We build servo motors and drives for robot makers. A customer's new arm needs an AC permanent magnet servo motor for its heaviest joint, driving into a gearbox that the customer already has.

1. Output: 18 N m continuous up to 2,000 rpm, 54 N m peak, 3,000 rpm at most.
2. Supply: our 400 V drive, 12 A continuous and 30 A peak. One cable only, with an M23 hybrid connector: three phases, earth, a 24 V brake pair and a data pair.
3. Mounting: 130 mm square flange, pilot 110 h7 and 4 mm high, four 9 mm holes on a 145 mm circle. The M8 bolts go in from the motor's side. Shaft end 24 x 50 mm with an 8 x 7 mm key and an M8 end thread.
4. Room: at most 325 mm behind the flange face, the body within the flange's square, and the connector no more than 120 mm from the shaft's axis.
5. Mass: 20 kg at most, since the arm carries it.
6. Shaft load: 1,000 N across the middle of the shaft end, or 400 N along it. Bearings to last 20,000 hours at 2,000 rpm under the 1,000 N.
7. With power cut, it must hold 18 N m and keep its position over many turns. It must report winding temperature.
8. Smooth at creep speed: cogging below 1% of rated torque, peak to peak.
9. IP65. No fan and no coolant. Stored at -20 °C; the frame may reach 100 °C in work.
10. Position sensor and connector must be replaceable without drawing the rotor.
11. 6,000 a year at a works cost of 420 euros or less. The budget covers one new press tool, and we have nobody to spare for winding or inserting coils by hand.

**Design reasoning**

The flange fixes the width, so torque has to come from length. The mounting bolts sit 51.3 mm from the axis in both directions and need a clear run from behind, so the body is a 130 mm square with a notch down each corner. That notch limits the stator. With a 9 mm radius in its root, the nearest point of the notch is 63.1 mm from the axis. A 118 mm bore leaves 4.1 mm of wall there; a 122 mm bore would leave 2.1 mm. I take 118.

**Getting 18 N m out of a 118 mm core**

With a stator bore of 74 mm and a core 150 mm long, 18 N m asks for a shear of 18 / (2π x 0.037² x 0.150) = 14 kPa at the gap, which I judge reasonable without a fan.

For the winding I compare three layouts. A distributed winding has overlapping end turns and coils that are usually inserted, which we have no hands for. Twelve separate tooth segments hold more copper, but they must be joined into a true ring, and the rotor's sheets would need strip of their own. I choose one-piece rings with twelve teeth, wound in place by a needle through 3 mm slot openings. The rotor laminations then come out of the stator's bore in the same press tool, the only one the budget allows. The price is copper: 2 x 42 x 0.785 = 66 mm² in a slot of about 180.

Ten poles on twelve teeth give a winding factor of 0.933 and 60 small cogging steps a turn. The magnets span 33 of each pole's 36 degrees, an arc chosen to cancel cogging without skew. They are NdFeB, 3.5 mm thick, on the rotor's surface. Buried magnets would leak flux through the iron bridges that hold them, and nothing here needs those bridges: at 3,000 rpm a 15.4 g magnet pulls 0.0154 x 0.034 x 314² = 52 N on about 560 mm² of glue, or 0.1 MPa. A 0.3 mm glass band backs the glue. The running gap outside the band is 0.7 mm.

I expect 0.85 T in the gap, a fundamental of 1.07 T. A pole then carries 1.07 x 0.074 x 0.150 / 5 = 2.38 mWb. Each coil has 42 turns of 1 mm wire, and each phase has two pairs of coils in parallel, so 84 turns in series. At 3,000 rpm a phase induces 4.44 x 250 x 84 x 0.933 x 0.00238 = 207 V, or 359 V between lines, and about 371 V with cold magnets at 0.88 T. That leaves 29 V of a 400 V drive, on a flux I only expect. I count on 1.9 N m per ampere: 9.5 A for 18 N m and 28 A for 54 N m. A coil holds about 15 m of wire, so a phase has 0.44 ohm at 100 °C, and copper loss at rated torque is 3 x 9.5² x 0.44 = 120 W, with iron loss on top.

**Getting the heat out and the torque in**

The housing is a 6063-T6 extrusion, so its cooling grooves and notches cost no machining. A cast barrel would need draft over 206 mm. The core is 0.18 mm larger than the bore and goes in with the housing at 170 °C. At 100 °C the aluminium gives back 118 x 11.5e-6 x 80 = 0.11 mm, and bore tolerance takes most of another 0.02. The remaining 0.05 mm puts about 2 MPa on the core; with friction of 0.15 that holds over 900 N m against 54. Epoxy poured round the winding carries heat from the end turns to the wall. It also means that a burnt winding is replaced together with its housing.

**Shaft and bearings**

The front bearing is a 6206, held both ways, so it takes all thrust. The rear is a 6004 that slides in its seat against a 140 N wave spring, because the warm frame outgrows the shaft by about 0.2 mm between them. Their centres are 226 mm apart, and the side load acts 50 mm ahead of the front one, which therefore carries 1,000 x 276 / 226 = 1,220 N. With a catalogue rating of about 19.5 kN, that is (19.5 / 1.22)³ = 4,080 million turns, or 34,000 hours at 2,000 rpm. The 400 N along the shaft, with the spring's 140 N, weighs less: about 1.7 x 540 = 920 N.

The shaft is C45. At the shaft end's keyway, taken as a 20 mm round, 54 N m gives 16 x 54,000 / (π x 20³) = 34 MPa in torsion. Bending adds 22 MPa. Notch factors of 2.5 in bending and 1.5 in torsion make that √(55² + 3 x 51²) = 104 MPa, against about 220 that C45 bears without end; the ring groove sees less, so the shaft holds.

Both bearings sit directly in aluminium. At 100 °C the front seat opens by 62 x 11.5e-6 x 80 = 0.06 mm. Steel sleeves would cure that at the cost of two more pieces and their fitting; I use an O-ring in each seat to stop the outer ring creeping; if one still creeps when warm, the sleeves must go in.

**Brake, sensor and one connector**

The spring-applied brake holds 20 N m. Behind the rear bearing, its hub would need a shaft thinner than 20 mm, as the bearing must pass over it. I put it ahead of the bearing, on a 25 mm seat. Its 48 mm bore and its disc's 43 mm toothed bore clear the 42 mm bearing, so brake and rear shield go on together.

Behind the bearing wall is a bought multi-turn encoder on a 1:10 cone. Its spring coupling gives 0.75 mm each way, enough for the warm frame's growth. Three PTC sensors, one in a slot of each phase, are wired in series to it, so their warning at 140 °C travels on the data pair.

The M23 connector stands on the rear shield. Phase leads run from a ring-shaped board behind the winding, through a window in the bearing wall, to a keyed socket. Brake and sensor leads use the opposite window. The connector carries its own wired plugs, so it is made up on the bench and comes off as a unit; earth has its own screw.

**Castings and sealing**

Both shields and the cover are A356 gravity die castings. At 6,000 a year those dies are cheaper than pressure dies, and the metal gives sound bearing seats. Walls are about 4 mm, and both shields have ribs between hub and rim. Each shield's spigot, joint face and bearing seat are turned in one set-up, which keeps the bearings in line. O-rings of 1.5 mm cord in 1.15 mm of radial room seal the three joints with 23% squeeze. A lip seal closes the shaft. Four M5 screws hold each shield: at 5 kN each and friction of 0.15, 4 x 5,000 x 0.15 x 0.068 = 200 N m against 54.

**Order of assembly**

Stack the stator, insulate, wind, close the slots, add sensors and board, shrink it into the housing and pot it. Build the rotor, press it into the front shield with its bearing, and guide both into the stator. Then come the brake hub, rear bearing, rear shield with brake, encoder, connector and cover. The shaft seal and the key go in from outside at the end, and the seal can be changed there. Encoder and connector are reached by taking off the cover's four M4 screws.

**Check against the brief**

1. Output: 18 and 54 N m follow from the current sums; temperature at 18 N m, bolted to a metal mount, is to be tested. 3,000 rpm leaves 7% of the voltage by estimate, so it is to be tested too, and torque there will be lower.
2. Supply: one M23 cable and 9.5 A of 12 continuous, met. The peak needs about 28 A of the 30, and saturating teeth may take that margin; to be worked out before the press tool is cut, and tested.
3. Mounting: met: flange 130 mm, pilot 110 h7 x 4, four 9 mm holes on 145, R9 notches for the M8 heads, shaft end 24 x 50, key 8 x 7, M8 thread.
4. Room: met in length, 292 mm of 325 behind the flange, and at the connector, 105.5 mm of 120 from the axis. The square is missed by the labels on top, which stand 0.2 mm outside it. The extrusion must be 0.3 mm lower under the labels, to bring them inside too.
5. Mass: met by estimate, 16 to 17.5 kg of 20; to be weighed.
6. Shaft load: met both ways for strength and fatigue, 34,000 hours against 20,000. Ordinary grease is unlikely to last that long in a 100 °C frame, so both bearings need high-temperature grease; its life and the hold of the O-rings on the outer rings are to be tested there.
7. Holding: missed, as the brake's rating, 20 N m, is only 11% above the 18 N m, too little where an arm can fall, and it only holds: the drive must do the stopping, which it may fail to do without power. I need a brake rated for emergency stops that still holds 1.3 x 18 = 23.4 N m, the usual test load for a hanging axis, when hot and worn; that is to be tested, and whether it fits beside the phase leads, in the 33 mm left in length and on the drive's brake output is to be checked. Position: met if the multi-turn encoder counts without a battery, which its order must state. Temperature: missed in part, as the PTC sensors report only that a winding has passed 140 °C, not how warm it is. A Pt1000 in one slot must replace them, with an encoder that reads it; the drive must then guard the other two phases by their current.
8. Cogging: I estimate under 0.5%; to be tested.
9. No fan or coolant: met. IP65 and the temperature range: to be tested.
10. Service: met for access, with the rotor left in place. A 1:10 cone holds itself, and the encoder's hub still lacks the jacking thread it needs; how easily it then comes off is to be tested, and a new one needs its zero set again.
11. Works cost: not costed; to be added up against the 420 euros before release. The single press tool, extruded housing, gravity dies and unsleeved bearing seats serve it. One press tool: met, for both laminations. Machine winding: a 2.4 mm needle passes the 3 mm openings; a trial must show that it lays all 42 turns.

The model that follows still has the 20 N m brake, the PTC sensors and the labels standing proud. The brake, the temperature sensor, the bearing grease and the encoder with its hub must be changed before the motor is released. The lower label land need only be settled before the extrusion die is cut.

design.py (build123d, millimetres) builds the pieces and their assembly, and ends with product, the parts list, where each made piece names the folder of its shop programs. Its other words: bodies: what moves as one, the first standing still; joins: how the copies of a body hold; joints: a tree, each at 0 in the pose drawn; flexible: thin and springy; cables: drawn only; order: each copy with the way it comes from, and how far; show: about six seconds of the product at work; in_place: wound, tied or threaded where it sits; yearly: how many are made in a year; spec: the ratings, loads, sizes and flows of such a product; drives: what moves each axis; tolerances: datums, sizes and fits that matter, by piece. Part 1 of 2:

FILE: design.py
"""AC permanent magnet servo motor: 130 mm frame, 12 teeth, 10 poles, holding brake, single-cable encoder.

Round pieces are built about their own z, which lies along the shaft when they are placed; their y points up.
"""
import math
from functools import cache

from build123d import *


# ---- Frame
FRAME = 130
AXIS_HEIGHT = FRAME / 2
FRONT_LENGTH, HOUSING_LENGTH, REAR_LENGTH, COVER_LENGTH = 27, 206, 47, 12
NOTCH_AT, NOTCH_R, EDGE_R = 42, 9, 1.2  # the corner notches leave room for the mounting bolts
FIN_PITCH, GROOVE_WIDTH, FIRST_GROOVE = 6, 3, 8
GROOVE_DEPTHS = (2, 2.5, 3.5, 3.5, 3.5, 3.5)
LAND_GROOVES = 2  # left out on each side of the label land; the underside is alike
BORE = 118  # takes the stator and the three spigots
EXTRUDED_BORE, STOP_BORE, STOP_LENGTH, RELIEF_BORE = 116, 116.6, 9, 118.6
SPIGOT_D, SPIGOT_BORE, SPIGOT_LENGTH = BORE - 0.02, 111.5, 6  # the shields' spigots line up the bearings
COVER_SPIGOT_D, COVER_SPIGOT = BORE - 0.08, 4.5
PRY_WIDTH, PRY_HEIGHT, PRY_AT = 8, 1.5, 60.5  # two notches in the cover, outside its seal, for a screwdriver
ORING_BORE, ORING_CORD, GLAND_D, GLAND_WIDTH, GLAND_AT = 115, 1.5, 115.7, 2, 1.2
LEAD_IN = 0.5

# ---- Gravity die castings
STOCK = 1  # on turned faces
WALL, RIB, INNER_RIB, CAST_R = 4, 3, 4, 1.5
DRAFT, LONG_DRAFT, CORE_DRAFT = 1, 0.75, 2
CORED_D = 6.5  # cores that lighten the ears without a screw

# ---- Flange, as for 130 mm servo frames: pilot 110 h7, four holes of 9 on a circle of 145
FLANGE_THICKNESS, FLANGE_R = 12.5, 10
PILOT_D, PILOT_HEIGHT, PILOT_BORE = 110, 4, 105
BOLT_CIRCLE, BOLT_HOLE = 145, 9
HUB_D, HUB_FACE, RECESS_D, RECESS_FLOOR, RECESS_CHAMFER = 77, -1, 62, -7, 2
POCKETS, POCKET_FLOOR = 8, -12
INNER_RIB_END = -25
INNER_HUB_D, INNER_HUB_END = 71, -38

# ---- Screws: one beside each corner, set like a pinwheel
FRONT_SCREW_AT = (-36.5, 57.3)
REAR_SCREW_AT, COVER_SCREW_AT = (-34, 57.5), (34, 57.5)
CLEARANCE = {3: 3.4, 4: 4.5, 5: 5.5}
PITCH = {3: 0.5, 4: 0.7, 5: 0.8, 8: 1.25}
FRONT_COUNTERBORE, HEAD_DEPTH = 10, 5.5
SHIELD_SCREW, SHIELD_GRIP, SHIELD_THREAD = 35, FRONT_LENGTH - HEAD_DEPTH, 15  # M5
REAR_COUNTERBORE, COVER_COUNTERBORE = 9.5, 8
M4_SCREW, M3_SCREW, CENTRE_BOLT = 12, 10, 30
COVER_GRIP, COVER_THREAD, COVER_WALL = 4, 10, 3.5

# ---- Stations along the shaft, from the flange face
HOUSING_X = -FRONT_LENGTH
REAR_X = HOUSING_X - HOUSING_LENGTH
COVER_X = REAR_X - REAR_LENGTH
FRONT_BEARING, REAR_BEARING = (30, 62, 16), (20, 42, 12)  # 6206 and 6004: bore, outside, width
FRONT_BEARING_X, REAR_BEARING_X = -17, -245  # their front faces
SHEET, LAYERS, PACKS = 0.5, 300, 5
CORE_X, CORE_LENGTH = -44, SHEET * LAYERS
CORE_END = CORE_X - CORE_LENGTH
BRAKE_X, BRAKE_LENGTH = -214, 30
ENCODER_X = -265

# ---- Shaft: end 24 x 50 to IEC 60072, key to DIN 6885 A, centre hole M8 to DIN 332
SHAFT_D, SHAFT_LENGTH, SHAFT_CHAMFER = 24, 50, 0.8
KEY_WIDTH, KEY_HEIGHT, KEY_LENGTH, KEY_X, KEYWAY_DEPTH = 8, 7, 32, 23.5, 4
KEY_ANGLE = -35
KEYWAY_WIDTH = KEY_WIDTH - 0.03  # the middle of P9
END_THREAD, END_THREAD_DEPTH, END_COUNTERSINK = 8, 19, 12.2
BEARING_GRIP, CORE_GRIP = 0.007, 0.05  # interference on the diameter
STATOR_GRIP = 0.18  # a shrink fit: at 100 C the aluminium housing has given up 0.11 of it
COLLAR_D, CORE_SEAT_D, NECK_D, BRAKE_SEAT_D, TAIL_D = 40, 36, 30, 25, 16
RELIEF_R, RELIEF_DEPTH = 1, 0.3  # grinding reliefs
TAB_WIDTH, TAB_DEPTH = 6, 2  # the rotor laminations' key
BRAKE_KEY_LENGTH, BRAKE_HUB_LENGTH = 18, 22
TAIL_X, TAPER_D, TAPER, TAPER_DEPTH, TAIL_THREAD_DEPTH = -264, 9.25, 0.1, 11, 21  # encoder cone 1:10
TAIL_COUNTERSINK = 10.5  # a 60 degree centre, which keeps the tailstock off the cone

# ---- Seal to DIN 3760, and retaining rings to DIN 471 and 472: groove diameter, groove width, thickness, lug
SEAL_D, SEAL_WIDTH, SEAL_GRIP, SEAL_STOP_D, RELIEF_D = 42, 7, 0.2, 41, 54
BORE_RING, SHAFT_RING, HUB_RING = (65, 2.15, 2, 7.3), (28.6, 1.6, 1.5, 5), (23.9, 1.3, 1.2, 4.4)
SPRING_D, SPRING_BORE, SPRING_STRIP, SPRING_ROOM, SPRING_WAVES = 41, 34.5, 0.45, 3, 4
SHIM_BORE, SHIM = 50, 0.5  # DIN 988, picked to take up the front bearing's end play
CREEP_DEPTH = 1.25  # an O-ring in each seat keeps the outer ring from creeping in the warm aluminium

# ---- Stator: twelve like coils in star; each phase has two pairs of coils in parallel
# Each coil's phase, anticlockwise as seen from the shaft end; its current enters at the start (+) or at the finish (-)
WINDING = "+U -U -V +V +W -W -U +U +V -V -W +W".split()
VOLTS, PEAK_AMPS = 400, 30
TEETH, STATOR_BORE = 12, 74
TOOTH_PITCH = 360 / TEETH
TOOTH_WIDTH, SHOE_AT, YOKE_AT, SLOT_R = 10, 39.5, 52, 0.5
LANE = 3  # the slot's opening, and the lane between its coils, for a winding needle 2.4 wide
PEG_AT, PEG_HOLE, PEG_LENGTH = 55, 2.5, 4
FILM, FILM_R, FILM_PROUD, WEDGE_LAP = 0.25, 0.25, 2, 3.2
CAP_WALL, CAP_HEIGHT, CROWN_HEIGHT, CROWN_R, CAP_INNER_WIDTH, CAP_OUTER_WIDTH = 1.3, 14, 5, 3, 16.5, 23
COIL_FROM, COIL_TO = SHOE_AT + 2 * FILM, YOKE_AT - 2 * FILM
TURNS, WIRE_D = 42, 1  # 39 mm2 of enamelled wire in a coil side of 63
LEAD_AT, LEAD_HOLE, LEAD_PROUD = (49, 5), 1.4, 1
# All coils are wound the same way: forward along the start's side of the tooth, and back along the finish's
COIL_START, COIL_FINISH = (LEAD_AT[0], -LEAD_AT[1]), LEAD_AT
BOARD_D, BOARD_BORE, BOARD_THICKNESS = 110, 76, 2
BOARD_X = CORE_END - CAP_HEIGHT
RESIN_BORE, RESIN_NOSE_D, RESIN_X = STATOR_BORE + 0.4, 110.4, BOARD_X - BOARD_THICKNESS - 2
TERMINAL_R, TERMINAL_ANGLES, TERMINAL_HOLE, POWER_LEAD = 50.5, (150, 180, 210), 2, 2.6  # U, V and W
SENSOR_R, SENSOR_ANGLES = 49.5, (30, -30, -90)  # in a slot between two coils of U, of W and of V
SENSOR_LENGTH, SENSOR_DEPTH, SENSOR_SLEEVE = 12, 14, 2.2

# ---- Rotor
POLES, AIR_GAP, BAND, MAGNET_THICKNESS, MAGNET_ANGLE = 10, 0.7, 0.3, 3.5, 33  # at this arc the cogging cancels
MAGNET_D = STATOR_BORE - 2 * (AIR_GAP + BAND)
ROTOR_D = MAGNET_D - 2 * MAGNET_THICKNESS
PACK_LAYERS, PACK_LENGTH = LAYERS // PACKS, CORE_LENGTH / PACKS
ROTOR_RIB, ROTOR_RIB_HEIGHT, ROTOR_HOLE, ROTOR_HOLE_CIRCLE = 1.5, 1, 6, 48
PLATE_D, PLATE_THICKNESS, PLATE_GRIP = 71, 4, 0.08  # aluminium: it loses 0.03 of its grip when warm
PLATE_BORE = CORE_SEAT_D + CORE_GRIP - PLATE_GRIP

# ---- Rear shield, from its joint face
REAR_WALL = BRAKE_X - BRAKE_LENGTH - REAR_X
REAR_SEAT_FLOOR = REAR_BEARING_X - REAR_BEARING[2] - SPRING_ROOM - REAR_X
ENCODER_FACE = ENCODER_X - REAR_X
REAR_HUB_END = ENCODER_FACE + 2  # the encoder's spring coupling stands on two bosses, clear of the hub
REAR_HUB_D, REAR_HUB_BORE, REGISTER_PLAY, REGISTER_DEPTH = 52, 30, 0.04, 1.5
REAR_ROOM_D, REAR_RIB_END, PAD_AT, BOSS_D = BORE - 2 * STOCK - 0.4, -24, 54.5, 9
WINDOW_R, WINDOW_WIDTH, WINDOW_ANGLE, WINDOW_DRAFT, GROMMET_WALL = 50.5, 8.6, 14, 3, 0.8
EARTH_R, EARTH_ANGLE, EARTH_THREAD = 44, 135, 12.5
LUG_REACH, LUG_FACE, LUG_THICKNESS, LUG_THREAD = 17, -28, 3, 8.5  # a socket is screwed down behind each window

# ---- Brake, encoder and their plugs
BRAKE_D, BRAKE_BORE, BRAKE_CIRCLE, BRAKE_DISC_D, BRAKE_HUB_D = 90, 48, 74, 75, 34
BRAKE_PLATE, BRAKE_DISC, BRAKE_ARMATURE = 3, 4, 4
SPLINES, SPLINE_ROOT, SPLINE_TIP, SPLINE_LENGTH = 20, 43, 47, 10  # the disc passes over the rear bearing
ENCODER_D, ENCODER_HEIGHT, ENCODER_CIRCLE, ENCODER_PLATE, ENCODER_HUB_D = 48, 22, 58, 0.3, 14
COUPLING_D, COUPLING_WIDTH, COUPLING_ROOM = 41, 4, 3
ENCODER_THREAD, ENCODER_BOLT_SEAT, PLUG_Z = 11, 10, 15
ENCODER_PLUG, SENSOR_PLUG, PLUG_LENGTH, PLUG_HEIGHT = 10, 6, 8, 4
PHASE_PLUG, BRAKE_PLUG = (3, 4.2, 5.8), (2, 3, 5)  # ways, pitch, thickness: the plugs pass the lead bush
INLINE_LENGTH, INLINE_NOSE, INLINE_WALL = 12, 6, 0.8

# ---- Angled receptacle, coupling M23 x 1, flange holes 19.8 square
SOCKET_X, SOCKET_RISE, SOCKET_REACH = -262, 26, 40
SOCKET_Z = SOCKET_X - REAR_X
BASE_SIDE, BASE_HEIGHT, BASE_HOLES, BASE_HOLE, BASE_THREAD, WIRE_HOLE = 26, 5, 19.8, 3.2, 6, 17
SEAT_DEPTH = 1.5  # the milled seat under the base
BUSH_WALL, BUSH_SEAT_D, BUSH_SEAT_DEPTH = 0.7, 18.4, 0.9
SEAT_HEIGHT = FRAME / 2 - SEAT_DEPTH
SWIVEL_D, SWIVEL_BORE, SWIVEL_HEIGHT, ELBOW_FOOT = 19, 15.4, 14.5, 8.5
ELBOW_BACK = 10.8  # its flat back is swivelled toward each flange screw in turn, and clears head and driver
ELBOW_D, BARREL_D, MOUTH_D, BARREL_FROM = 27, 23, 19, 25
INSERT_FROM, INSERT_LENGTH, INSERT_KEY = 14, 14, (2, 1)
CHAMBER, CUP, EARTH_FIRST = 4, 3, 1.5  # insulation behind and in front of each crimp barrel; the earth pin leads
POWER_PINS = [(5, -2.3), (0, -4.5), (-5, -2.3), (0, 0.5)]  # U, V, W, earth
SIGNAL_PINS = [(5.4, 2.4), (2.2, 5.4), (-2.2, 5.4), (-5.4, 2.4)]  # brake pair, data pair
LABELS = {"Rating label": (-130, 45, 31), "Warning label": (-93.5, 25, 25)}  # middle, length, width
LABEL_THICKNESS = 0.2


def slope(degrees):
    return math.tan(math.radians(degrees))


def polar(r, degrees):
    return r * math.cos(math.radians(degrees)), r * math.sin(math.radians(degrees))


def turned(point, degrees):
    """A point (x, y, ...) turned about the origin."""
    c, s = polar(1, degrees)
    return (point[0] * c - point[1] * s, point[0] * s + point[1] * c, *point[2:])


def pinwheel(point):
    return [turned(point, 90 * k) for k in range(4)]


def mirrored(point):
    return -point[0], point[1]


def outline(points, plane=Plane.XY):
    """A face through corners (x, y) or (x, y, radius)."""
    with BuildSketch() as sketch:
        Polygon(*[p[:2] for p in points], align=None)
        for x, y, radius in [p for p in points if len(p) == 3]:
            fillet(sketch.vertices().sort_by_distance((x, y, 0))[0], radius)
    face = sketch.face()
    return plane * (face if face.normal_at().Z > 0 else -face)


def half_section(points):
    """The half section of a round piece, from corners (r, z)."""
    return outline(points, Plane.XZ)


def rectangle(x0, x1, width):
    return outline([(x0, -width / 2), (x1, -width / 2), (x1, width / 2), (x0, width / 2)])


def frame_outline(inset=0.0):
    """The square with notched corners that runs from the flange to the cover."""
    side, notch = FRAME / 2 - inset, NOTCH_AT - inset
    corner = [(side, notch, EDGE_R), (notch, notch, NOTCH_R + inset), (notch, side, EDGE_R)]
    return outline([turned(p, 90 * k) for k in range(4) for p in corner])


def drafted(face, z, length, draft, tip_r=0.0):
    """A rib, boss or core that starts at z and narrows along its length, with a rounded tip."""
    with BuildPart() as body:
        extrude(Pos(0, 0, z) * face, amount=abs(length), dir=(0, 0, math.copysign(1, length)), taper=draft)
        if tip_r:
            fillet(body.faces().sort_by(Axis.Z)[-1 if length > 0 else 0].edges(), tip_r)
    return body.part


def cone(d, z, length, draft=CORE_DRAFT, tip_r=CAST_R):
    """A round core or peg, d across at z."""
    tip = d / 2 - abs(length) * slope(draft)
    with BuildPart() as body:
        revolve(half_section([(0, z), (d / 2, z), (tip, z + length, tip_r), (0, z + length)]), Axis.Z)
    return body.part


def spigot_line(face, length, way, d):
    """Corners (r, z) of a spigot with its O-ring gland, from the joint face to the tip."""
    r, gland = d / 2, GLAND_D / 2
    steps = [(r, 0), (r, GLAND_AT), (gland, GLAND_AT), (gland, GLAND_AT + GLAND_WIDTH), (r, GLAND_AT + GLAND_WIDTH),
             (r, length - LEAD_IN), (r - LEAD_IN, length)]
    return [(radius, face + way * z) for radius, z in steps]


def spigot_cut(face, length, way, d=SPIGOT_D):
    """What the lathe takes off round a spigot: joint face, spigot, gland and tip."""
    inner, tip, clear = SPIGOT_BORE / 2 - 1, face + way * length, face + way * (length + 2 * STOCK)
    return half_section([(FRAME, face), *spigot_line(face, length, way, d), (inner, tip), (inner, clear), (FRAME, clear)])


def cast_spigot(face, length, way):
    """Corners (r, z) of a spigot as cast, from outside to its bore."""
    root, tip = face + way * STOCK, face + way * (length + STOCK)
    return [(BORE / 2 + STOCK + 2, root), (BORE / 2 + STOCK + 0.2, root, CAST_R), (BORE / 2 + STOCK, tip), (SPIGOT_BORE / 2, tip)]


# ---------------------------------------------------------------- frame pieces

FRONT_WALL = POCKET_FLOOR - WALL
FRONT_SEAT_END = FRONT_BEARING_X - FRONT_BEARING[2]
SEAL_END = RECESS_FLOOR - SEAL_WIDTH
THROAT_D = SEAL_STOP_D - 2 * STOCK - 1.2  # the cast hole for the shaft, at the hub's face
RING_JOIN = BORE / 2 - 1  # where a casting's round middle runs into its square outside
MOUNTING_HOLES = pinwheel(polar(BOLT_CIRCLE / 2, 45))
# Corners (r, z) of the front shield's bores: from the front, and from the back.
RECESS_LINE = [(RECESS_D / 2 + RECESS_CHAMFER, HUB_FACE), (RECESS_D / 2, HUB_FACE - RECESS_CHAMFER), (RECESS_D / 2, RECESS_FLOOR),
               (SEAL_D / 2 + LEAD_IN, RECESS_FLOOR), (SEAL_D / 2, RECESS_FLOOR - LEAD_IN), (SEAL_D / 2, SEAL_END), (SEAL_STOP_D / 2, SEAL_END)]
FRONT_SEAT_R = FRONT_BEARING[1] / 2
FRONT_SEAT_LINE = [(FRONT_SEAT_R + LEAD_IN, INNER_HUB_END), (FRONT_SEAT_R, INNER_HUB_END + LEAD_IN), (FRONT_SEAT_R, FRONT_BEARING_X),
                   (RELIEF_D / 2, FRONT_BEARING_X), (RELIEF_D / 2, FRONT_BEARING_X + 1), (SEAL_STOP_D / 2, FRONT_BEARING_X + 1)]
BORE_RING_X = FRONT_SEAT_END - SHIM - BORE_RING[2]
FRONT_CREEP_X = FRONT_BEARING_X - FRONT_BEARING[2] / 2
# Grooves in the seat, for the retaining ring and the O-ring: diameter, the z of the middle.
FRONT_GROOVES = [(BORE_RING[0], BORE_RING_X + BORE_RING[1] / 2), (FRONT_BEARING[1] + 2 * CREEP_DEPTH, FRONT_CREEP_X)]


def pocket(inner, outer, rib_width):
    """The mouth of a pocket between two radial ribs."""
    with BuildSketch() as sketch:
        Circle(outer)
        Circle(inner, mode=Mode.SUBTRACT)
        Polygon((0, 0), polar(FRAME, 0), polar(FRAME, 360 / POCKETS), align=None, mode=Mode.INTERSECT)
        for angle in (0, 360 / POCKETS):
            Rectangle(FRAME, rib_width, rotation=angle, mode=Mode.SUBTRACT)
        fillet(sketch.vertices(), CAST_R + 0.8)
    return sketch.face()


@cache
def front_shield_casting():
    seat, throat, rim = FRONT_BEARING[1] / 2 - STOCK, SEAL_STOP_D / 2 - STOCK, PILOT_BORE / 2 - 0.2
    hub, room = INNER_HUB_D / 2 + 0.5, SPIGOT_BORE / 2 - 0.3
    with BuildPart() as casting:
        with BuildSketch(Plane.XY.offset(STOCK)):
            RectangleRounded(FRAME, FRAME, FLANGE_R)
        extrude(amount=-FLANGE_THICKNESS - STOCK, taper=DRAFT)
        neck = frame_outline((FLANGE_THICKNESS + STOCK) * slope(DRAFT))
        add(drafted(neck, -FLANGE_THICKNESS, FLANGE_THICKNESS - FRONT_LENGTH - STOCK, DRAFT))
        Cylinder(RING_JOIN, 4 * FRONT_LENGTH, mode=Mode.SUBTRACT)
        # pilot, hub, spigot and the wall between them; the recess is left full, to feed the hub
        revolve(half_section([
            (THROAT_D / 2, HUB_FACE), (rim, HUB_FACE), (PILOT_BORE / 2, PILOT_HEIGHT), (PILOT_D / 2 + STOCK, PILOT_HEIGHT),
            (PILOT_D / 2 + STOCK + 0.2, STOCK, CAST_R), (BORE / 2 + 1, STOCK), *cast_spigot(-FRONT_LENGTH, SPIGOT_LENGTH, -1),
            (room, INNER_RIB_END), (hub, INNER_RIB_END), (INNER_HUB_D / 2, INNER_HUB_END - STOCK), (seat, INNER_HUB_END - STOCK),
            (seat - 0.7, FRONT_BEARING_X - STOCK, CAST_R), (throat, FRONT_BEARING_X - STOCK)]), Axis.Z)
        with PolarLocations(0, POCKETS):
            add(drafted(pocket(HUB_D / 2, rim, RIB), HUB_FACE, POCKET_FLOOR - HUB_FACE, CORE_DRAFT, CAST_R), mode=Mode.SUBTRACT)
            add(drafted(pocket(hub, room, INNER_RIB), INNER_RIB_END, FRONT_WALL - INNER_RIB_END, CORE_DRAFT, CAST_R), mode=Mode.SUBTRACT)
        with Locations(pinwheel(mirrored(FRONT_SCREW_AT))):
            add(cone(CORED_D, -FRONT_LENGTH - STOCK, FRONT_LENGTH - WALL), mode=Mode.SUBTRACT)
    return casting.part


def make_front_shield():
    with BuildPart() as shield:
        add(front_shield_casting())
        # flange face and pilot
        revolve(half_section([(FRAME, 0), (PILOT_D / 2, 0), (PILOT_D / 2, PILOT_HEIGHT - LEAD_IN),
                              (PILOT_D / 2 - 2 * LEAD_IN, PILOT_HEIGHT + LEAD_IN), (FRAME, PILOT_HEIGHT + LEAD_IN)]), Axis.Z, mode=Mode.SUBTRACT)
        # recess, seal bore, bearing seat and the hub's end
        revolve(half_section([(0, HUB_FACE), *RECESS_LINE, *FRONT_SEAT_LINE[::-1], (HUB_D / 2, INNER_HUB_END),
                              (HUB_D / 2, INNER_HUB_END - 2 * STOCK), (0, INNER_HUB_END - 2 * STOCK)]), Axis.Z, mode=Mode.SUBTRACT)
        for d, z in FRONT_GROOVES:
            with Locations((0, 0, z)):
                Cylinder(d / 2, BORE_RING[1], mode=Mode.SUBTRACT)
        revolve(spigot_cut(-FRONT_LENGTH, SPIGOT_LENGTH, -1), Axis.Z, mode=Mode.SUBTRACT)
        with Locations(MOUNTING_HOLES):
            Hole(BOLT_HOLE / 2)
        with Locations(pinwheel(FRONT_SCREW_AT)):
            CounterBoreHole(CLEARANCE[5] / 2, FRONT_COUNTERBORE / 2, HEAD_DEPTH)
    return shield.part


@cache
def housing_profile():
    """The extruded section: twelve cooling grooves in each side, eight above and below."""
    with BuildSketch() as profile:
        add(frame_outline())
        for face in range(4):
            for k, depth in list(enumerate(GROOVE_DEPTHS))[LAND_GROOVES * (face % 2):]:
                across = FIRST_GROOVE + k * FIN_PITCH
                with Locations([turned((FRAME / 2, way * across), 90 * face) for way in (1, -1)]):
                    SlotOverall(2 * depth, GROOVE_WIDTH, rotation=90 * face, mode=Mode.SUBTRACT)
        Circle(EXTRUDED_BORE / 2, mode=Mode.SUBTRACT)
    return profile.face()


STOP_Z = CORE_X - HOUSING_X  # the shoulder that the stator is set against
SEAT_MIDDLE, MIDDLE_RELIEF = -HOUSING_LENGTH / 2, 6


def relief_line(start, end):
    """Corners (r, z) of a relief in the housing's bore, from the rear forward."""
    return [(BORE / 2, start), (RELIEF_BORE / 2, start + 1), (RELIEF_BORE / 2, end - 1), (BORE / 2, end)]


# One relief lies between the rear spigot's seat and the stator's, and one parts the stator's seat in two lands.
REAR_RELIEF = relief_line(SPIGOT_LENGTH + 2 - HOUSING_LENGTH, STOP_Z - CORE_LENGTH - 1)
SEAT_RELIEF = relief_line(SEAT_MIDDLE - MIDDLE_RELIEF / 2, SEAT_MIDDLE + MIDDLE_RELIEF / 2)


def make_housing():
    r, stop = BORE / 2, STOP_BORE / 2
    with BuildPart() as housing:
        extrude(housing_profile(), amount=HOUSING_LENGTH, dir=(0, 0, -1))
        revolve(half_section([
            (0, 0), (r + LEAD_IN, 0), (r, -1), (r, STOP_Z + STOP_LENGTH), (stop, STOP_Z + STOP_LENGTH), (stop, STOP_Z), (r, STOP_Z),
            *SEAT_RELIEF[::-1], *REAR_RELIEF[::-1], (r, 1 - HOUSING_LENGTH), (r + LEAD_IN, -HOUSING_LENGTH), (0, -HOUSING_LENGTH)]),
            Axis.Z, mode=Mode.SUBTRACT)
        for z, way, place in ((0, -1, FRONT_SCREW_AT), (-HOUSING_LENGTH, 1, REAR_SCREW_AT)):
            with Locations([(*p, z) for p in pinwheel(place)]):
                add(tapped_hole(5, SHIELD_THREAD, way), mode=Mode.SUBTRACT)
    return housing.part


def drill_depth(size, thread):
    """How deep the tap drill's full diameter goes under a blind thread."""
    return round(thread + 2.5 * PITCH[size], 1)


def tapped_hole(size, thread, way):
    """A blind tapped hole from z = 0, with the tap drill's hole under it."""
    core, deep = (size - PITCH[size]) / 2, drill_depth(size, thread)
    steps = [(0, 0), (size / 2, 0), (size / 2, thread), (core, thread), (core, deep), (0, deep + core * slope(20))]
    with BuildPart() as hole:
        revolve(half_section([(r, way * z) for r, z in steps]), Axis.Z)
    return hole.part


BRAKE_SCREWS = [polar(BRAKE_CIRCLE / 2, 30 + 120 * k) for k in range(3)]
ENCODER_SCREWS = [(ENCODER_CIRCLE / 2, 0), (-ENCODER_CIRCLE / 2, 0)]
EARTH_AT = polar(EARTH_R, EARTH_ANGLE)
BASE_SCREWS = pinwheel((BASE_HOLES / 2, BASE_HOLES / 2))
WINDOW_ANGLES = (180, 0)  # phase leads on one side, brake and sensor leads on the other
LUG_SCREWS = [turned((WINDOW_R, LUG_REACH), angle) for angle in WINDOW_ANGLES]
RECESS_END = COVER_SPIGOT + LEAD_IN - REAR_LENGTH
REGISTER_R, REGISTER_TOP = (BRAKE_D + REGISTER_PLAY) / 2, REAR_WALL + REGISTER_DEPTH
# Corners (r, z) of the brake's register and of the rear bearing's seat, in which the outer ring slides.
REAR_SEAT_R = REAR_BEARING[1] / 2
REAR_SEAT_LINE = [(REGISTER_R + 0.3, REGISTER_TOP), (REGISTER_R, REGISTER_TOP - 0.3), (REGISTER_R, REAR_WALL), (REAR_SEAT_R + LEAD_IN, REAR_WALL),
                  (REAR_SEAT_R, REAR_WALL - LEAD_IN), (REAR_SEAT_R, REAR_SEAT_FLOOR)]
REAR_CREEP_X = REAR_BEARING_X - REAR_BEARING[2] / 2
CORED_EAR_END = COVER_THREAD + 2 * WALL - REAR_LENGTH


def window(angle, width=WINDOW_WIDTH):
    """A way for leads through the bearing wall."""
    with BuildSketch() as sketch:
        SlotArc(Edge.make_circle(WINDOW_R, start_angle=angle - WINDOW_ANGLE / 2, end_angle=angle + WINDOW_ANGLE / 2), width)
    top = REGISTER_TOP + CAST_R + 0.5
    return drafted(sketch.face(), top, REAR_WALL - WALL - top, WINDOW_DRAFT)


def rear_room():
    """The encoder room's mouth: round, with a flat pad under the connector."""
    with BuildSketch() as sketch:
        Circle(REAR_ROOM_D / 2)
        with Locations((0, PAD_AT)):
            Rectangle(FRAME, FRAME, align=(Align.CENTER, Align.MIN), mode=Mode.SUBTRACT)
        fillet(sketch.vertices().group_by(Axis.Y)[-1], 6)
    return sketch.face()


def boss(z, end):
    """A screw boss that stands backward on a wall at z, with a fillet round its foot."""
    r = BOSS_D / 2 + (z - end) * slope(CORE_DRAFT)
    with BuildPart() as body:
        revolve(half_section([(0, z + 1), (r + 2, z + 1), (r + 2, z), (r, z, CAST_R), (BOSS_D / 2, end), (0, end)]), Axis.Z)
    return body.part


def rib(z, end, inner, outer, width=INNER_RIB):
    """A radial rib that stands backward on a wall at z, with fillets along its foot."""
    foot, tip = width / 2, width / 2 - (z - end) * slope(CORE_DRAFT)
    side = [(foot + 2, z + 1), (foot + 2, z), (foot, z, CAST_R), (tip, end, 1)]
    with BuildPart() as body:
        extrude(outline(side + [(-p[0], *p[1:]) for p in side[::-1]], Plane.YZ.offset(inner)), amount=outer - inner)
    return body.part


@cache
def rear_shield_casting():
    back, floor, hub_end = -REAR_LENGTH - STOCK, REAR_WALL - WALL, REAR_HUB_END
    seat = REAR_BEARING[1] / 2 - STOCK
    with BuildPart() as casting:
        add(drafted(frame_outline(), STOCK, back - STOCK, LONG_DRAFT))
        Cylinder(RING_JOIN - 1, 2 * abs(floor), mode=Mode.SUBTRACT)
        add(drafted(rear_room(), RECESS_END - STOCK, floor - RECESS_END + STOCK, 1.5, CAST_R), mode=Mode.SUBTRACT)
        revolve(half_section([(0, back), (REAR_ROOM_D / 2 + 0.2, back), (REAR_ROOM_D / 2, RECESS_END - STOCK), (0, RECESS_END - STOCK)]),
                Axis.Z, mode=Mode.SUBTRACT)
        revolve(half_section([
            (BORE / 2 + 1, floor), *cast_spigot(0, SPIGOT_LENGTH, 1), (SPIGOT_BORE / 2 - 0.6, REGISTER_TOP, CAST_R),
            (REGISTER_R - STOCK, REGISTER_TOP), (REGISTER_R - STOCK - 0.3, REAR_WALL + STOCK), (seat, REAR_WALL + STOCK),
            (seat - 0.6, REAR_SEAT_FLOOR + STOCK, CAST_R), (REAR_HUB_BORE / 2 + 0.2, REAR_SEAT_FLOOR + STOCK), (REAR_HUB_BORE / 2, hub_end),
            (REAR_HUB_D / 2, hub_end, CAST_R), (REAR_HUB_D / 2 + 0.6, floor, 2 * CAST_R)]), Axis.Z)
        with PolarLocations(0, 4, 45):
            add(rib(floor, REAR_RIB_END, REAR_HUB_D / 2 - 1, BORE / 2))
        with Locations([*ENCODER_SCREWS, EARTH_AT]):
            add(boss(floor, ENCODER_FACE - STOCK))
        with Locations(LUG_SCREWS):
            add(boss(floor, LUG_FACE))
        with PolarLocations(0, len(LUG_SCREWS), math.degrees(math.atan2(LUG_REACH, WINDOW_R))):
            add(rib(floor, LUG_FACE + 0.5, math.hypot(WINDOW_R, LUG_REACH), BORE / 2, BOSS_D))
        for angle in WINDOW_ANGLES:
            add(window(angle), mode=Mode.SUBTRACT)
        with Locations(pinwheel(REAR_SCREW_AT)):
            add(cone(REAR_COUNTERBORE - 2 * STOCK, back, -SHIELD_GRIP - STOCK - back, 1.5), mode=Mode.SUBTRACT)
        with Locations(pinwheel(COVER_SCREW_AT)):
            add(cone(CORED_D + 2, STOCK, CORED_EAR_END - STOCK, 1.5), mode=Mode.SUBTRACT)
    return casting.part


SOCKET_PLANE = Plane(origin=(0, SEAT_HEIGHT, SOCKET_Z), x_dir=(1, 0, 0), z_dir=(0, 1, 0))
SEAT_SIDE, SEAT_R = BASE_SIDE + 1, 3.5


def make_rear_shield():
    with BuildPart() as shield:
        add(rear_shield_casting())
        revolve(spigot_cut(0, SPIGOT_LENGTH, 1), Axis.Z, mode=Mode.SUBTRACT)
        # brake register and bearing seat
        revolve(half_section([(0, REGISTER_TOP), *REAR_SEAT_LINE, (0, REAR_SEAT_FLOOR)]), Axis.Z, mode=Mode.SUBTRACT)
        with Locations((0, 0, REAR_CREEP_X - REAR_X)):
            Cylinder(REAR_SEAT_R + CREEP_DEPTH, GLAND_WIDTH, mode=Mode.SUBTRACT)
        # cover face and recess, the bosses for encoder and earth
        revolve(half_section([(0, -REAR_LENGTH - 2 * STOCK), (FRAME, -REAR_LENGTH - 2 * STOCK), (FRAME, -REAR_LENGTH),
                              (BORE / 2 + LEAD_IN, -REAR_LENGTH), (BORE / 2, 1 - REAR_LENGTH), (BORE / 2, RECESS_END), (WINDOW_R, RECESS_END),
                              (WINDOW_R, ENCODER_FACE), (0, ENCODER_FACE)]), Axis.Z, mode=Mode.SUBTRACT)
        back = Plane.XY.offset(-REAR_LENGTH)
        with Locations([back.location * Pos(p) * Rot(180, 0, 0) for p in pinwheel(REAR_SCREW_AT)]):
            CounterBoreHole(CLEARANCE[5] / 2, REAR_COUNTERBORE / 2, REAR_LENGTH - SHIELD_GRIP)
        with Locations(BRAKE_SCREWS):
            Hole(CLEARANCE[4] / 2)
        for places, z, size, thread in ((pinwheel(COVER_SCREW_AT), -REAR_LENGTH, 4, COVER_THREAD), (LUG_SCREWS, LUG_FACE, 3, LUG_THREAD),
                                        (ENCODER_SCREWS, ENCODER_FACE, 3, ENCODER_THREAD), ([EARTH_AT], ENCODER_FACE, 4, EARTH_THREAD)):
            with Locations([(*p, z) for p in places]):
                add(tapped_hole(size, thread, 1), mode=Mode.SUBTRACT)
        # connector seat
        with BuildSketch(SOCKET_PLANE):
            RectangleRounded(SEAT_SIDE, SEAT_SIDE, SEAT_R)
        extrude(amount=SEAT_DEPTH, mode=Mode.SUBTRACT)
        with Locations(SOCKET_PLANE):
            CounterBoreHole(WIRE_HOLE / 2, BUSH_SEAT_D / 2, BUSH_SEAT_DEPTH, SEAT_HEIGHT - WINDOW_R)
            with Locations(BASE_SCREWS):
                add(tapped_hole(3, BASE_THREAD, -1), mode=Mode.SUBTRACT)
    return shield.part


def pry_notches():
    with BuildSketch() as notch:
        RectangleRounded(PRY_WIDTH, PRY_WIDTH + 1, CAST_R, align=(Align.MIN, Align.CENTER))
    core = drafted(notch.face(), STOCK + CAST_R, -PRY_HEIGHT - STOCK - CAST_R, CORE_DRAFT, 0.6)
    return [place * core for place in PolarLocations(PRY_AT, 2, 90)]


@cache
def rear_cover_casting():
    floor = COVER_WALL - COVER_LENGTH
    with BuildPart() as casting:
        add(drafted(frame_outline((REAR_LENGTH - 2 * STOCK) * slope(LONG_DRAFT)), STOCK, -COVER_LENGTH - STOCK, DRAFT, 0.6))
        revolve(half_section([(0, STOCK), (RING_JOIN, STOCK), (RING_JOIN, floor), (0, floor)]), Axis.Z, mode=Mode.SUBTRACT)
        revolve(half_section([(BORE / 2 + 1, floor - 1), *cast_spigot(0, COVER_SPIGOT, 1), (SPIGOT_BORE / 2 - 0.5, floor, CAST_R),
                              (WINDOW_R, floor), (WINDOW_R, floor - 1)]), Axis.Z)
        with Locations(pinwheel(REAR_SCREW_AT)):
            add(cone(CORED_D + 1, STOCK, floor - STOCK, 3), mode=Mode.SUBTRACT)
        add(pry_notches(), mode=Mode.SUBTRACT)
    return casting.part


def make_rear_cover():
    with BuildPart() as cover:
        add(rear_cover_casting())
        revolve(spigot_cut(0, COVER_SPIGOT, 1, COVER_SPIGOT_D), Axis.Z, mode=Mode.SUBTRACT)
        with Locations([Pos(*p, -COVER_LENGTH) * Rot(180, 0, 0) for p in pinwheel(COVER_SCREW_AT)]):
            CounterBoreHole(CLEARANCE[4] / 2, COVER_COUNTERBORE / 2, COVER_LENGTH - COVER_GRIP)
    return cover.part


# ---------------------------------------------------------------- stator

def lane_edge(r):
    """How far the needle's lane lies from the middle of the tooth, at r along the tooth."""
    middle = slope(TOOTH_PITCH / 2)
    return r * middle - LANE / 2 * math.hypot(1, middle)


def slot_middle(r, *radius):
    return (r, r * slope(TOOTH_PITCH / 2), *radius)


def across_slot(half):
    """Corners across a slot about the x axis, from those beside the tooth that points along x; the last lies in the slot's middle."""
    half = [turned(p, -TOOTH_PITCH / 2) for p in half]
    return half + [(p[0], -p[1], *p[2:]) for p in half[-2::-1]]


def from_bore(r, corners):
    """Closes corners across a slot by its opening, which runs in to r."""
    return [(r, -LANE / 2), *corners, (r, LANE / 2)]


def slot_corners():
    """A whole slot: opening, shoe tip, tooth root, yoke."""
    half = [(SHOE_AT, lane_edge(SHOE_AT)), (SHOE_AT, TOOTH_WIDTH / 2), (YOKE_AT, TOOTH_WIDTH / 2), slot_middle(YOKE_AT)]
    return from_bore(STATOR_BORE / 2 - 1, across_slot([(*p, SLOT_R) for p in half]))


def make_stator_lamination():
    with BuildPart() as lamination:
        with BuildSketch():
            Circle((BORE + STATOR_GRIP) / 2)
            Circle(STATOR_BORE / 2, mode=Mode.SUBTRACT)
            with PolarLocations(0, TEETH):
                add(outline(slot_corners()), mode=Mode.SUBTRACT)
            with PolarLocations(PEG_AT, TEETH, TOOTH_PITCH / 2):
                Circle(PEG_HOLE / 2, mode=Mode.SUBTRACT)
        extrude(amount=SHEET)
    return lamination.part


def liner_line(inset):
    """Corners of a slot liner, inset from the iron; its lips cover the shoes to their tips."""
    shoe, tooth, yoke = SHOE_AT + inset, TOOTH_WIDTH / 2 + inset, YOKE_AT - inset
    radius = FILM_R + FILM - inset
    return across_slot([(shoe, lane_edge(shoe)), (shoe, tooth, radius), (yoke, tooth, radius), slot_middle(yoke, radius)])


def liner_section():
    return outline(liner_line(0) + liner_line(FILM)[::-1])


def wedge_section():
    """The strip that shuts the slot; it lies between the coils and both lips of the liner."""
    under, over = (across_slot([(r, lane_edge(SHOE_AT) - WEDGE_LAP), slot_middle(r)]) for r in (SHOE_AT + FILM, COIL_FROM))
    return outline(under + over[::-1])


LINER_LENGTH = CORE_LENGTH + 2 * FILM_PROUD


def make_slot_wedge():
    with BuildPart() as wedge:
        extrude(wedge_section(), amount=LINER_LENGTH)
    return wedge.part


def make_slot_liner():
    with BuildPart() as liner:
        extrude(liner_section(), amount=LINER_LENGTH)
    return liner.part


def crown(inset, start, end):
    """The saddle that the wire bends over, from start to end along the tooth."""
    half, top = TOOTH_WIDTH / 2 - inset, CROWN_HEIGHT - inset
    lean = top * slope(DRAFT)
    with BuildPart() as body:
        extrude(outline([(-half, 0), (half, 0), (half - lean, top, CROWN_R - inset), (lean - half, top, CROWN_R - inset)],
                        Plane.YZ.offset(start)), amount=end - start)
    return body.part


@cache
def cap_outside():
    with BuildPart() as cap:
        add(crown(0, SHOE_AT - CAP_WALL / 2, YOKE_AT + CAP_WALL / 2))
        add(drafted(rectangle(SHOE_AT - CAP_WALL - 0.2, SHOE_AT, CAP_INNER_WIDTH), 0, CAP_HEIGHT, 0.6))
        add(drafted(rectangle(YOKE_AT, YOKE_AT + CAP_WALL + 0.2, CAP_OUTER_WIDTH), 0, CAP_HEIGHT, 0.6))
        add(drafted(rectangle(YOKE_AT + CAP_WALL / 2, PEG_AT + 2, 6), 0, CAP_WALL, DRAFT))
    return cap.part


def make_tooth_cap():
    with BuildPart() as cap:
        add(cap_outside())
        with BuildPart(mode=Mode.SUBTRACT):
            add(crown(CAP_WALL, SHOE_AT, YOKE_AT))
            add(drafted(rectangle(SHOE_AT, YOKE_AT, TOOTH_WIDTH), 0, CROWN_HEIGHT, DRAFT), mode=Mode.INTERSECT)
        with Locations((PEG_AT, 0)):
            add(cone(PEG_HOLE - 0.2, 0, -PEG_LENGTH, DRAFT, 0.6))
    return cap.part


def coil_loop(r, build):
    """The outline of the turns that lie build away from the liner, at r along the tooth."""
    with BuildSketch(Plane.YZ.offset(r)) as loop:
        RectangleRounded(TOOTH_WIDTH + 2 * (FILM + build), CORE_LENGTH + 2 * (CROWN_HEIGHT + build), CROWN_R + build)
    return loop.sketch


@cache
def coil_outside():
    builds = [lane_edge(r) - TOOTH_WIDTH / 2 - FILM for r in (COIL_FROM, COIL_TO)]
    with BuildPart() as coil:
        loft([coil_loop(COIL_FROM, builds[0]), coil_loop(COIL_TO, builds[1])], ruled=True)
        start = -CORE_LENGTH / 2 - CROWN_HEIGHT - 2
        with BuildSketch(Plane.XY.offset(start)):
            with Locations(COIL_FINISH, COIL_START):
                Circle(WIRE_D / 2)
        extrude(amount=CROWN_HEIGHT + 2 - CAP_HEIGHT - BOARD_THICKNESS - LEAD_PROUD)
    return coil.part


def make_coil():
    # Its turns are drawn as one solid
    with BuildPart() as coil:
        add(coil_outside())
        extrude(coil_loop(COIL_FROM, 0), amount=COIL_TO - COIL_FROM, dir=(1, 0, 0), mode=Mode.SUBTRACT)
    return coil.part


TOOTH_ANGLES = [TOOTH_PITCH * (k + 0.5) for k in range(TEETH)]
TERMINALS = [polar(TERMINAL_R, angle) for angle in TERMINAL_ANGLES]
SENSORS = [polar(SENSOR_R, angle) for angle in SENSOR_ANGLES]
SENSOR_X = CORE_END + SENSOR_DEPTH
CORE_MIDDLE = CORE_X - CORE_LENGTH / 2


def make_potting():
    """Resin, poured in the housing round a mandrel: it fills the slots, and joins both end turns and the board to the housing's wall."""
    bore, stop, back, root = RESIN_BORE / 2, CORE_X + STOP_LENGTH, YOKE_AT - FILM, TOOTH_WIDTH / 2 + FILM + FILM_R + 0.1
    lane = across_slot([(COIL_FROM, lane_edge(COIL_FROM)), (COIL_TO, lane_edge(COIL_TO)), (COIL_TO, root), (back, root), slot_middle(back)])
    opening = across_slot([(SHOE_AT + FILM, lane_edge(SHOE_AT + FILM)), slot_middle(SHOE_AT + FILM)])
    slot = [outline([*lane, turned(slot_middle(COIL_FROM), -TOOTH_PITCH / 2)]), outline(from_bore(bore + 0.1, opening))]
    with BuildPart() as potting:
        revolve(half_section([(bore, CORE_X), (STOP_BORE / 2, CORE_X), (STOP_BORE / 2, stop), (RESIN_NOSE_D / 2, stop),
                              (RESIN_NOSE_D / 2, CORE_X + CAP_HEIGHT + 1), (bore, CORE_X + CAP_HEIGHT + 1)]), Axis.Z)
        revolve(half_section([(bore, CORE_END), (BORE / 2, CORE_END), *[(r, HOUSING_X + z) for r, z in REAR_RELIEF[:1:-1]],
                              (RELIEF_BORE / 2, RESIN_X), (bore, RESIN_X)]), Axis.Z)
        with PolarLocations(0, TEETH):
            add([Solid.extrude(Pos(0, 0, CORE_END - FILM_PROUD) * film, (0, 0, LINER_LENGTH)) for film in (liner_section(), wedge_section())],
                mode=Mode.SUBTRACT)
        for cut in (Pos(0, 0, CORE_X) * cap_outside(), Pos(0, 0, CORE_END) * Rot(180, 0, 0) * cap_outside(), Pos(0, 0, CORE_MIDDLE) * coil_outside()):
            with PolarLocations(0, TEETH, TOOTH_PITCH / 2):
                add(cut, mode=Mode.SUBTRACT)
        with PolarLocations(0, TEETH):
            add([Solid.extrude(Pos(0, 0, CORE_END) * face, (0, 0, CORE_LENGTH)) for face in slot])
        add(Pos(0, 0, BOARD_X - BOARD_THICKNESS) * ring(BOARD_D, BOARD_BORE, BOARD_THICKNESS), mode=Mode.SUBTRACT)
        for places, d, start, end in ((TERMINALS, POWER_LEAD, RESIN_X, BOARD_X), (SENSORS, SENSOR_SLEEVE, RESIN_X, SENSOR_X),
                                      (SENSORS, LANE + 0.04, SENSOR_X - SENSOR_LENGTH, SENSOR_X)):
            with Locations([(*p, (start + end) / 2) for p in places]):
                Cylinder(d / 2, end - start, mode=Mode.SUBTRACT)
    return potting.part


COIL_ENDS = [turned(end, angle) for angle in TOOTH_ANGLES for end in (COIL_START, COIL_FINISH)]
SENSOR_HOLE = SENSOR_SLEEVE + 0.4


def make_winding_board():
    """Its top faces the rear, so its x runs the other way."""
    with BuildPart() as board:
        with BuildSketch():
            Circle(BOARD_D / 2)
            Circle(BOARD_BORE / 2, mode=Mode.SUBTRACT)
            for places, d in ((COIL_ENDS, LEAD_HOLE), (TERMINALS, TERMINAL_HOLE), (SENSORS, SENSOR_HOLE)):
                with Locations([mirrored(p) for p in places]):
                    Circle(d / 2, mode=Mode.SUBTRACT)
        extrude(amount=BOARD_THICKNESS)
    return board.part


def make_temperature_sensor():
    """The bead, which lies against both coils of its slot, and the sleeve of its two leads."""
    r, sleeve, end = LANE / 2, SENSOR_SLEEVE / 2, SENSOR_X - RESIN_X
    with BuildPart() as sensor:
        revolve(half_section([(0, 0), (r, 0, 1), (r, SENSOR_LENGTH), (sleeve, SENSOR_LENGTH), (sleeve, end), (0, end)]), Axis.Z)
    return sensor.part


# ---------------------------------------------------------------- rotor

COLLAR_END = CORE_X + PLATE_THICKNESS
CORE_SEAT_END = CORE_END - PLATE_THICKNESS - 1
BRAKE_KEY_X = BRAKE_X - BRAKE_HUB_LENGTH / 2
REAR_SEAT_END = REAR_BEARING_X - REAR_BEARING[2] - 0.5
# The shaft's steps from the front to the collar and from the tail to the collar: diameter, from, to, chamfer.
FRONT_STEPS = [(SHAFT_D, SHAFT_LENGTH, 0, SHAFT_CHAMFER), (FRONT_BEARING[0] + BEARING_GRIP, 0, FRONT_SEAT_END, 1),
               (COLLAR_D, FRONT_SEAT_END, COLLAR_END, 0)]
REAR_STEPS = [(TAIL_D, TAIL_X, REAR_SEAT_END, LEAD_IN), (REAR_BEARING[0] + BEARING_GRIP, REAR_SEAT_END, REAR_BEARING_X, LEAD_IN),
              (BRAKE_SEAT_D, REAR_BEARING_X, BRAKE_X, 0.3), (NECK_D, BRAKE_X, CORE_SEAT_END, LEAD_IN),
              (CORE_SEAT_D + CORE_GRIP, CORE_SEAT_END, COLLAR_END, 0.8)]
GROUND = [FRONT_STEPS[0], FRONT_STEPS[1], REAR_STEPS[1], REAR_STEPS[4], REAR_STEPS[2]]  # shaft end, journals, rotor and brake seats
# Corners (r, z) of the encoder's cone, from the centre at its mouth to its floor; it is TAPER_D across at the end face.
CENTRE_DEPTH = (TAIL_COUNTERSINK - TAPER_D) / (2 * slope(30) - TAPER)
CONE_LINE = [(TAIL_COUNTERSINK / 2, TAIL_X), *[((TAPER_D - TAPER * depth) / 2, TAIL_X + depth) for depth in (CENTRE_DEPTH, TAPER_DEPTH)]]
# Ring grooves: diameter, width, the z of the rear flank.
RING_GROOVES = [(*SHAFT_RING[:2], FRONT_BEARING_X), (*HUB_RING[:2], BRAKE_X - BRAKE_HUB_LENGTH - HUB_RING[1])]
TAB_WAY_FROM, TAB_WAY_TO = COLLAR_END - 0.5, CORE_SEAT_END - TAB_WIDTH

# Keyways: width, length, middle, floor above the axis, the shaft's diameter there.
KEYWAYS = [(KEYWAY_WIDTH, KEY_LENGTH, KEY_X, SHAFT_D / 2 - KEYWAY_DEPTH, SHAFT_D),
           (TAB_WIDTH, TAB_WAY_FROM - TAB_WAY_TO, (TAB_WAY_FROM + TAB_WAY_TO) / 2, CORE_SEAT_D / 2 - TAB_DEPTH - 0.3, CORE_SEAT_D),
           (KEYWAY_WIDTH, BRAKE_KEY_LENGTH, BRAKE_KEY_X, BRAKE_SEAT_D / 2 - KEYWAY_DEPTH, BRAKE_SEAT_D)]


def step_line(steps):
    """Corners (r, z) of shaft steps, each with a chamfer where it starts."""
    line = []
    for d, start, end, edge in steps:
        line += [(d / 2 - edge, start), (d / 2, start + math.copysign(edge, end - start))] if edge else [(d / 2, start)]
        line.append((d / 2, end))
    return line


def make_shaft():
    cone_depth = (END_COUNTERSINK - END_THREAD) / 2 / slope(30)
    with BuildPart() as shaft:
        revolve(half_section([(0, SHAFT_LENGTH - cone_depth), (END_THREAD / 2, SHAFT_LENGTH - cone_depth), (END_COUNTERSINK / 2, SHAFT_LENGTH),
                              *step_line(FRONT_STEPS), *step_line(REAR_STEPS)[::-1], *CONE_LINE, (0, TAIL_X + TAPER_DEPTH)]), Axis.Z)
        for d, width, z in RING_GROOVES:
            revolve(half_section([(d / 2, z), (COLLAR_D, z), (COLLAR_D, z + width), (d / 2, z + width)]), Axis.Z, mode=Mode.SUBTRACT)
        for z, size, thread, way in ((SHAFT_LENGTH, END_THREAD, END_THREAD_DEPTH, -1), (TAIL_X, 4, TAIL_THREAD_DEPTH, 1)):
            with Locations((0, 0, z)):
                add(tapped_hole(size, thread, way), mode=Mode.SUBTRACT)
        for d, start, end, _ in GROUND:
            with Locations((0, 0, end + math.copysign(RELIEF_R, start - end))):
                Torus(d / 2 - RELIEF_DEPTH + RELIEF_R, RELIEF_R, mode=Mode.SUBTRACT)
        for width, length, z, floor, _ in KEYWAYS:
            with BuildSketch(Plane(origin=(0, floor, z), x_dir=(0, 0, 1), z_dir=(0, 1, 0))):
                SlotOverall(length, width)
            extrude(amount=COLLAR_D / 2, mode=Mode.SUBTRACT)
    return shaft.part


POLE_PITCH = 360 / POLES
TAB_PLAY = 0.1


def make_rotor_lamination():
    with BuildPart() as lamination:
        with BuildSketch() as sketch:
            Circle(ROTOR_D / 2)
            with PolarLocations(ROTOR_D / 2, POLES):  # ribs that place the magnets
                RectangleRounded(2 * ROTOR_RIB_HEIGHT, ROTOR_RIB, 0.3)
            Circle(CORE_SEAT_D / 2, mode=Mode.SUBTRACT)
            with Locations((0, CORE_SEAT_D / 2)):
                RectangleRounded(TAB_WIDTH - TAB_PLAY, 2 * TAB_DEPTH, 0.5)
            with PolarLocations(ROTOR_HOLE_CIRCLE / 2, POLES, POLE_PITCH / 2):
                Circle(ROTOR_HOLE / 2, mode=Mode.SUBTRACT)
        extrude(amount=SHEET)
    return lamination.part


def make_magnet():
    with BuildPart() as magnet:
        with BuildSketch() as sketch:
            Circle(MAGNET_D / 2)
            Circle(ROTOR_D / 2, mode=Mode.SUBTRACT)
            Polygon((0, 0), polar(MAGNET_D, -MAGNET_ANGLE / 2), polar(MAGNET_D, MAGNET_ANGLE / 2), align=None, mode=Mode.INTERSECT)
            fillet(sketch.vertices().sort_by(Axis.X)[-2:], 1)
        extrude(amount=PACK_LENGTH)
    return magnet.part


def ring(outside, bore, height):
    with BuildPart() as body:
        with BuildSketch():
            Circle(outside / 2)
            Circle(bore / 2, mode=Mode.SUBTRACT)
        extrude(amount=height)
    return body.part


def make_magnet_band():
    return ring(MAGNET_D + 2 * BAND, MAGNET_D, CORE_LENGTH)


def make_balancing_plate():
    with BuildPart() as plate:
        add(ring(PLATE_D, PLATE_BORE, PLATE_THICKNESS))
        chamfer(plate.edges().filter_by(GeomType.CIRCLE), LEAD_IN)
    return plate.part


def make_key(length):
    with BuildPart() as key:
        with BuildSketch(Plane(origin=(0, 0, 0), x_dir=(0, 0, 1), z_dir=(0, 1, 0))):
            SlotOverall(length, KEY_WIDTH)
        extrude(amount=KEY_HEIGHT)
        chamfer(key.faces().filter_by(Axis.Y).edges(), 0.3)
    return key.part


# ---------------------------------------------------------------- bought pieces

INNER_RING_D, BALL_D = {FRONT_BEARING: 41, REAR_BEARING: 27}, {FRONT_BEARING: 9.5, REAR_BEARING: 6.35}


def make_inner_ring(bearing):
    bore, _, width = bearing
    r, shoulder = bore / 2, INNER_RING_D[bearing] / 2
    with BuildPart() as inner:
        revolve(half_section([(r, 0, 1), (shoulder, 0), (shoulder, width), (r, width, 1)]), Axis.Z)
        with Locations((0, 0, width / 2)):
            Torus(sum(bearing[:2]) / 4, BALL_D[bearing] / 2 + 0.02, mode=Mode.SUBTRACT)
    return inner.part


def make_outer_ring(bearing):
    """The outer ring with its row of balls and its two seals, which lie a little below its faces."""
    # The balls and their cage are drawn as one ring
    _, outside, width = bearing
    r, seal, lip = outside / 2, outside / 2 - 4, INNER_RING_D[bearing] / 2 + 0.05
    with BuildPart() as outer:
        revolve(half_section([(lip, 0.5), (seal, 0.5), (seal, 0), (r, 0, 1), (r, width, 1), (seal, width), (seal, width - 0.5),
                              (lip, width - 0.5)]), Axis.Z)
        with Locations((0, 0, width / 2)):
            Torus(sum(bearing[:2]) / 4, BALL_D[bearing] / 2)
    return outer.part


def make_retaining_ring(size, inside=False):
    groove, _, thickness, lug = size
    way, r = -1 if inside else 1, groove / 2
    with BuildPart() as clip:
        with BuildSketch():
            Circle(r if inside else r + lug)
            Circle(r - lug if inside else r, mode=Mode.SUBTRACT)
            with BuildSketch(mode=Mode.INTERSECT):
                if inside:
                    Circle(r)
                with Locations((0, way * lug * 0.15)):
                    Circle(r + way * lug * 0.55, mode=Mode.SUBTRACT if inside else Mode.ADD)
                with Locations((0, -r)):
                    Rectangle(2.6 * lug, 3 * lug)
            with Locations((0, -r)):
                Rectangle(0.7 * lug, 3 * lug, mode=Mode.SUBTRACT)
            with Locations([polar(r + way * lug / 2, side * math.degrees(0.8 * lug / (r + way * lug / 2)) - 90) for side in (1, -1)]):
                Circle(1, mode=Mode.SUBTRACT)
        extrude(amount=thickness)
    return clip.part


def make_shim_ring():
    return ring(FRONT_BEARING[1] - 0.1, SHIM_BORE, SHIM)


def make_wave_spring():
    """Drawn 0.2 into the bearing and into the seat's floor; its free height is 4."""
    r, rise, count = (SPRING_D + SPRING_BORE) / 4, (SPRING_ROOM - SPRING_STRIP) / 2 + 0.2, 6
    step = 180 / SPRING_WAVES / count
    with BuildPart() as spring:
        for half_wave in range(2 * SPRING_WAVES):
            for k in range(half_wave * count, (half_wave + 1) * count + 1):
                with BuildSketch(Plane.XZ.rotated((0, 0, k * step))):
                    with Locations((r, SPRING_ROOM / 2 + rise * math.cos(math.pi * k / count))):
                        Rectangle((SPRING_D - SPRING_BORE) / 2, SPRING_STRIP)
            loft()
    return spring.part


GARTER_R, GARTER_Z, GARTER_COIL = 17, 5.4, 1.4


def make_shaft_seal():
    """Its open side and lip face outward; the lip is drawn 0.2 into the shaft."""
    r, shaft, heel = (SEAL_D + SEAL_GRIP) / 2, FRONT_BEARING[0] / 2, GARTER_R - GARTER_COIL / 2
    with BuildPart() as seal:
        revolve(half_section([(shaft + 0.6, 0), (r - LEAD_IN, 0), (r, LEAD_IN), (r, SEAL_WIDTH), (r - 2, SEAL_WIDTH), (r - 2, 2),
                              (heel, 2, 0.8), (heel, SEAL_WIDTH - 0.4), (shaft + 0.5, SEAL_WIDTH - 0.4), (shaft - 0.2, GARTER_Z),
                              (shaft + 0.6, 3)]), Axis.Z)
    return seal.part


def make_seal_spring():
    with BuildPart() as spring:
        with Locations((0, 0, GARTER_Z)):
            Torus(GARTER_R, GARTER_COIL / 2)
    return spring.part


def make_o_ring(bore, cord):
    with BuildPart() as o_ring:
        Torus((bore + cord) / 2, cord / 2)
    return o_ring.part


BRAKE_THREAD, BRAKE_OUTLET_Z, BRAKE_SLEEVE_D, BRAKE_SLEEVE_END = 10, -20, 5, -BRAKE_LENGTH - 2


def make_brake():
    """End plate, spacers, armature and magnet body, from the front face at z = 0 backward."""
    armature = -BRAKE_PLATE - BRAKE_DISC
    body, r, bore = armature - BRAKE_ARMATURE, BRAKE_D / 2, BRAKE_BORE / 2
    with BuildPart() as brake:
        revolve(half_section([(bore, 0), (r, 0, 0.5), (r, -BRAKE_PLATE), (bore, -BRAKE_PLATE)]), Axis.Z)
        revolve(half_section([(bore, armature), (r, armature), (r, body), (r - 2, body), (r - 2, body - 0.3), (r, body - 0.3),
                              (r, -BRAKE_LENGTH, 0.6), (bore, -BRAKE_LENGTH)]), Axis.Z)
        with BuildSketch(Plane.XY.offset(armature)):
            with PolarLocations(r - 4, 6):
                Circle(3)
        extrude(amount=BRAKE_DISC)
        with Locations((r + 2, 0, BRAKE_OUTLET_Z)):  # lead outlet
            Box(13, 7, 6)
        with BuildSketch(Plane.XY.offset(BRAKE_SLEEVE_END)):  # its sleeve enters the shield's window, so the brake fits one way only
            with Locations((WINDOW_R, 0)):
                Circle(BRAKE_SLEEVE_D / 2)
        extrude(amount=BRAKE_OUTLET_Z - BRAKE_SLEEVE_END)
        with Locations([(*p, -BRAKE_LENGTH) for p in BRAKE_SCREWS]):
            add(tapped_hole(4, BRAKE_THREAD, 1), mode=Mode.SUBTRACT)
    return brake.part


def spline_outline(play=0.0):
    """The teeth of the brake's hub; with play, those of its disc."""
    root, tip, pitch = SPLINE_ROOT / 2 + 2 * play, SPLINE_TIP / 2 + 2 * play, 360 / SPLINES
    tooth = [polar(root, -0.34 * pitch), polar(tip, -0.16 * pitch), polar(tip, 0.16 * pitch), polar(root, 0.34 * pitch)]
    return outline([turned(p, pitch * k) for k in range(SPLINES) for p in tooth])
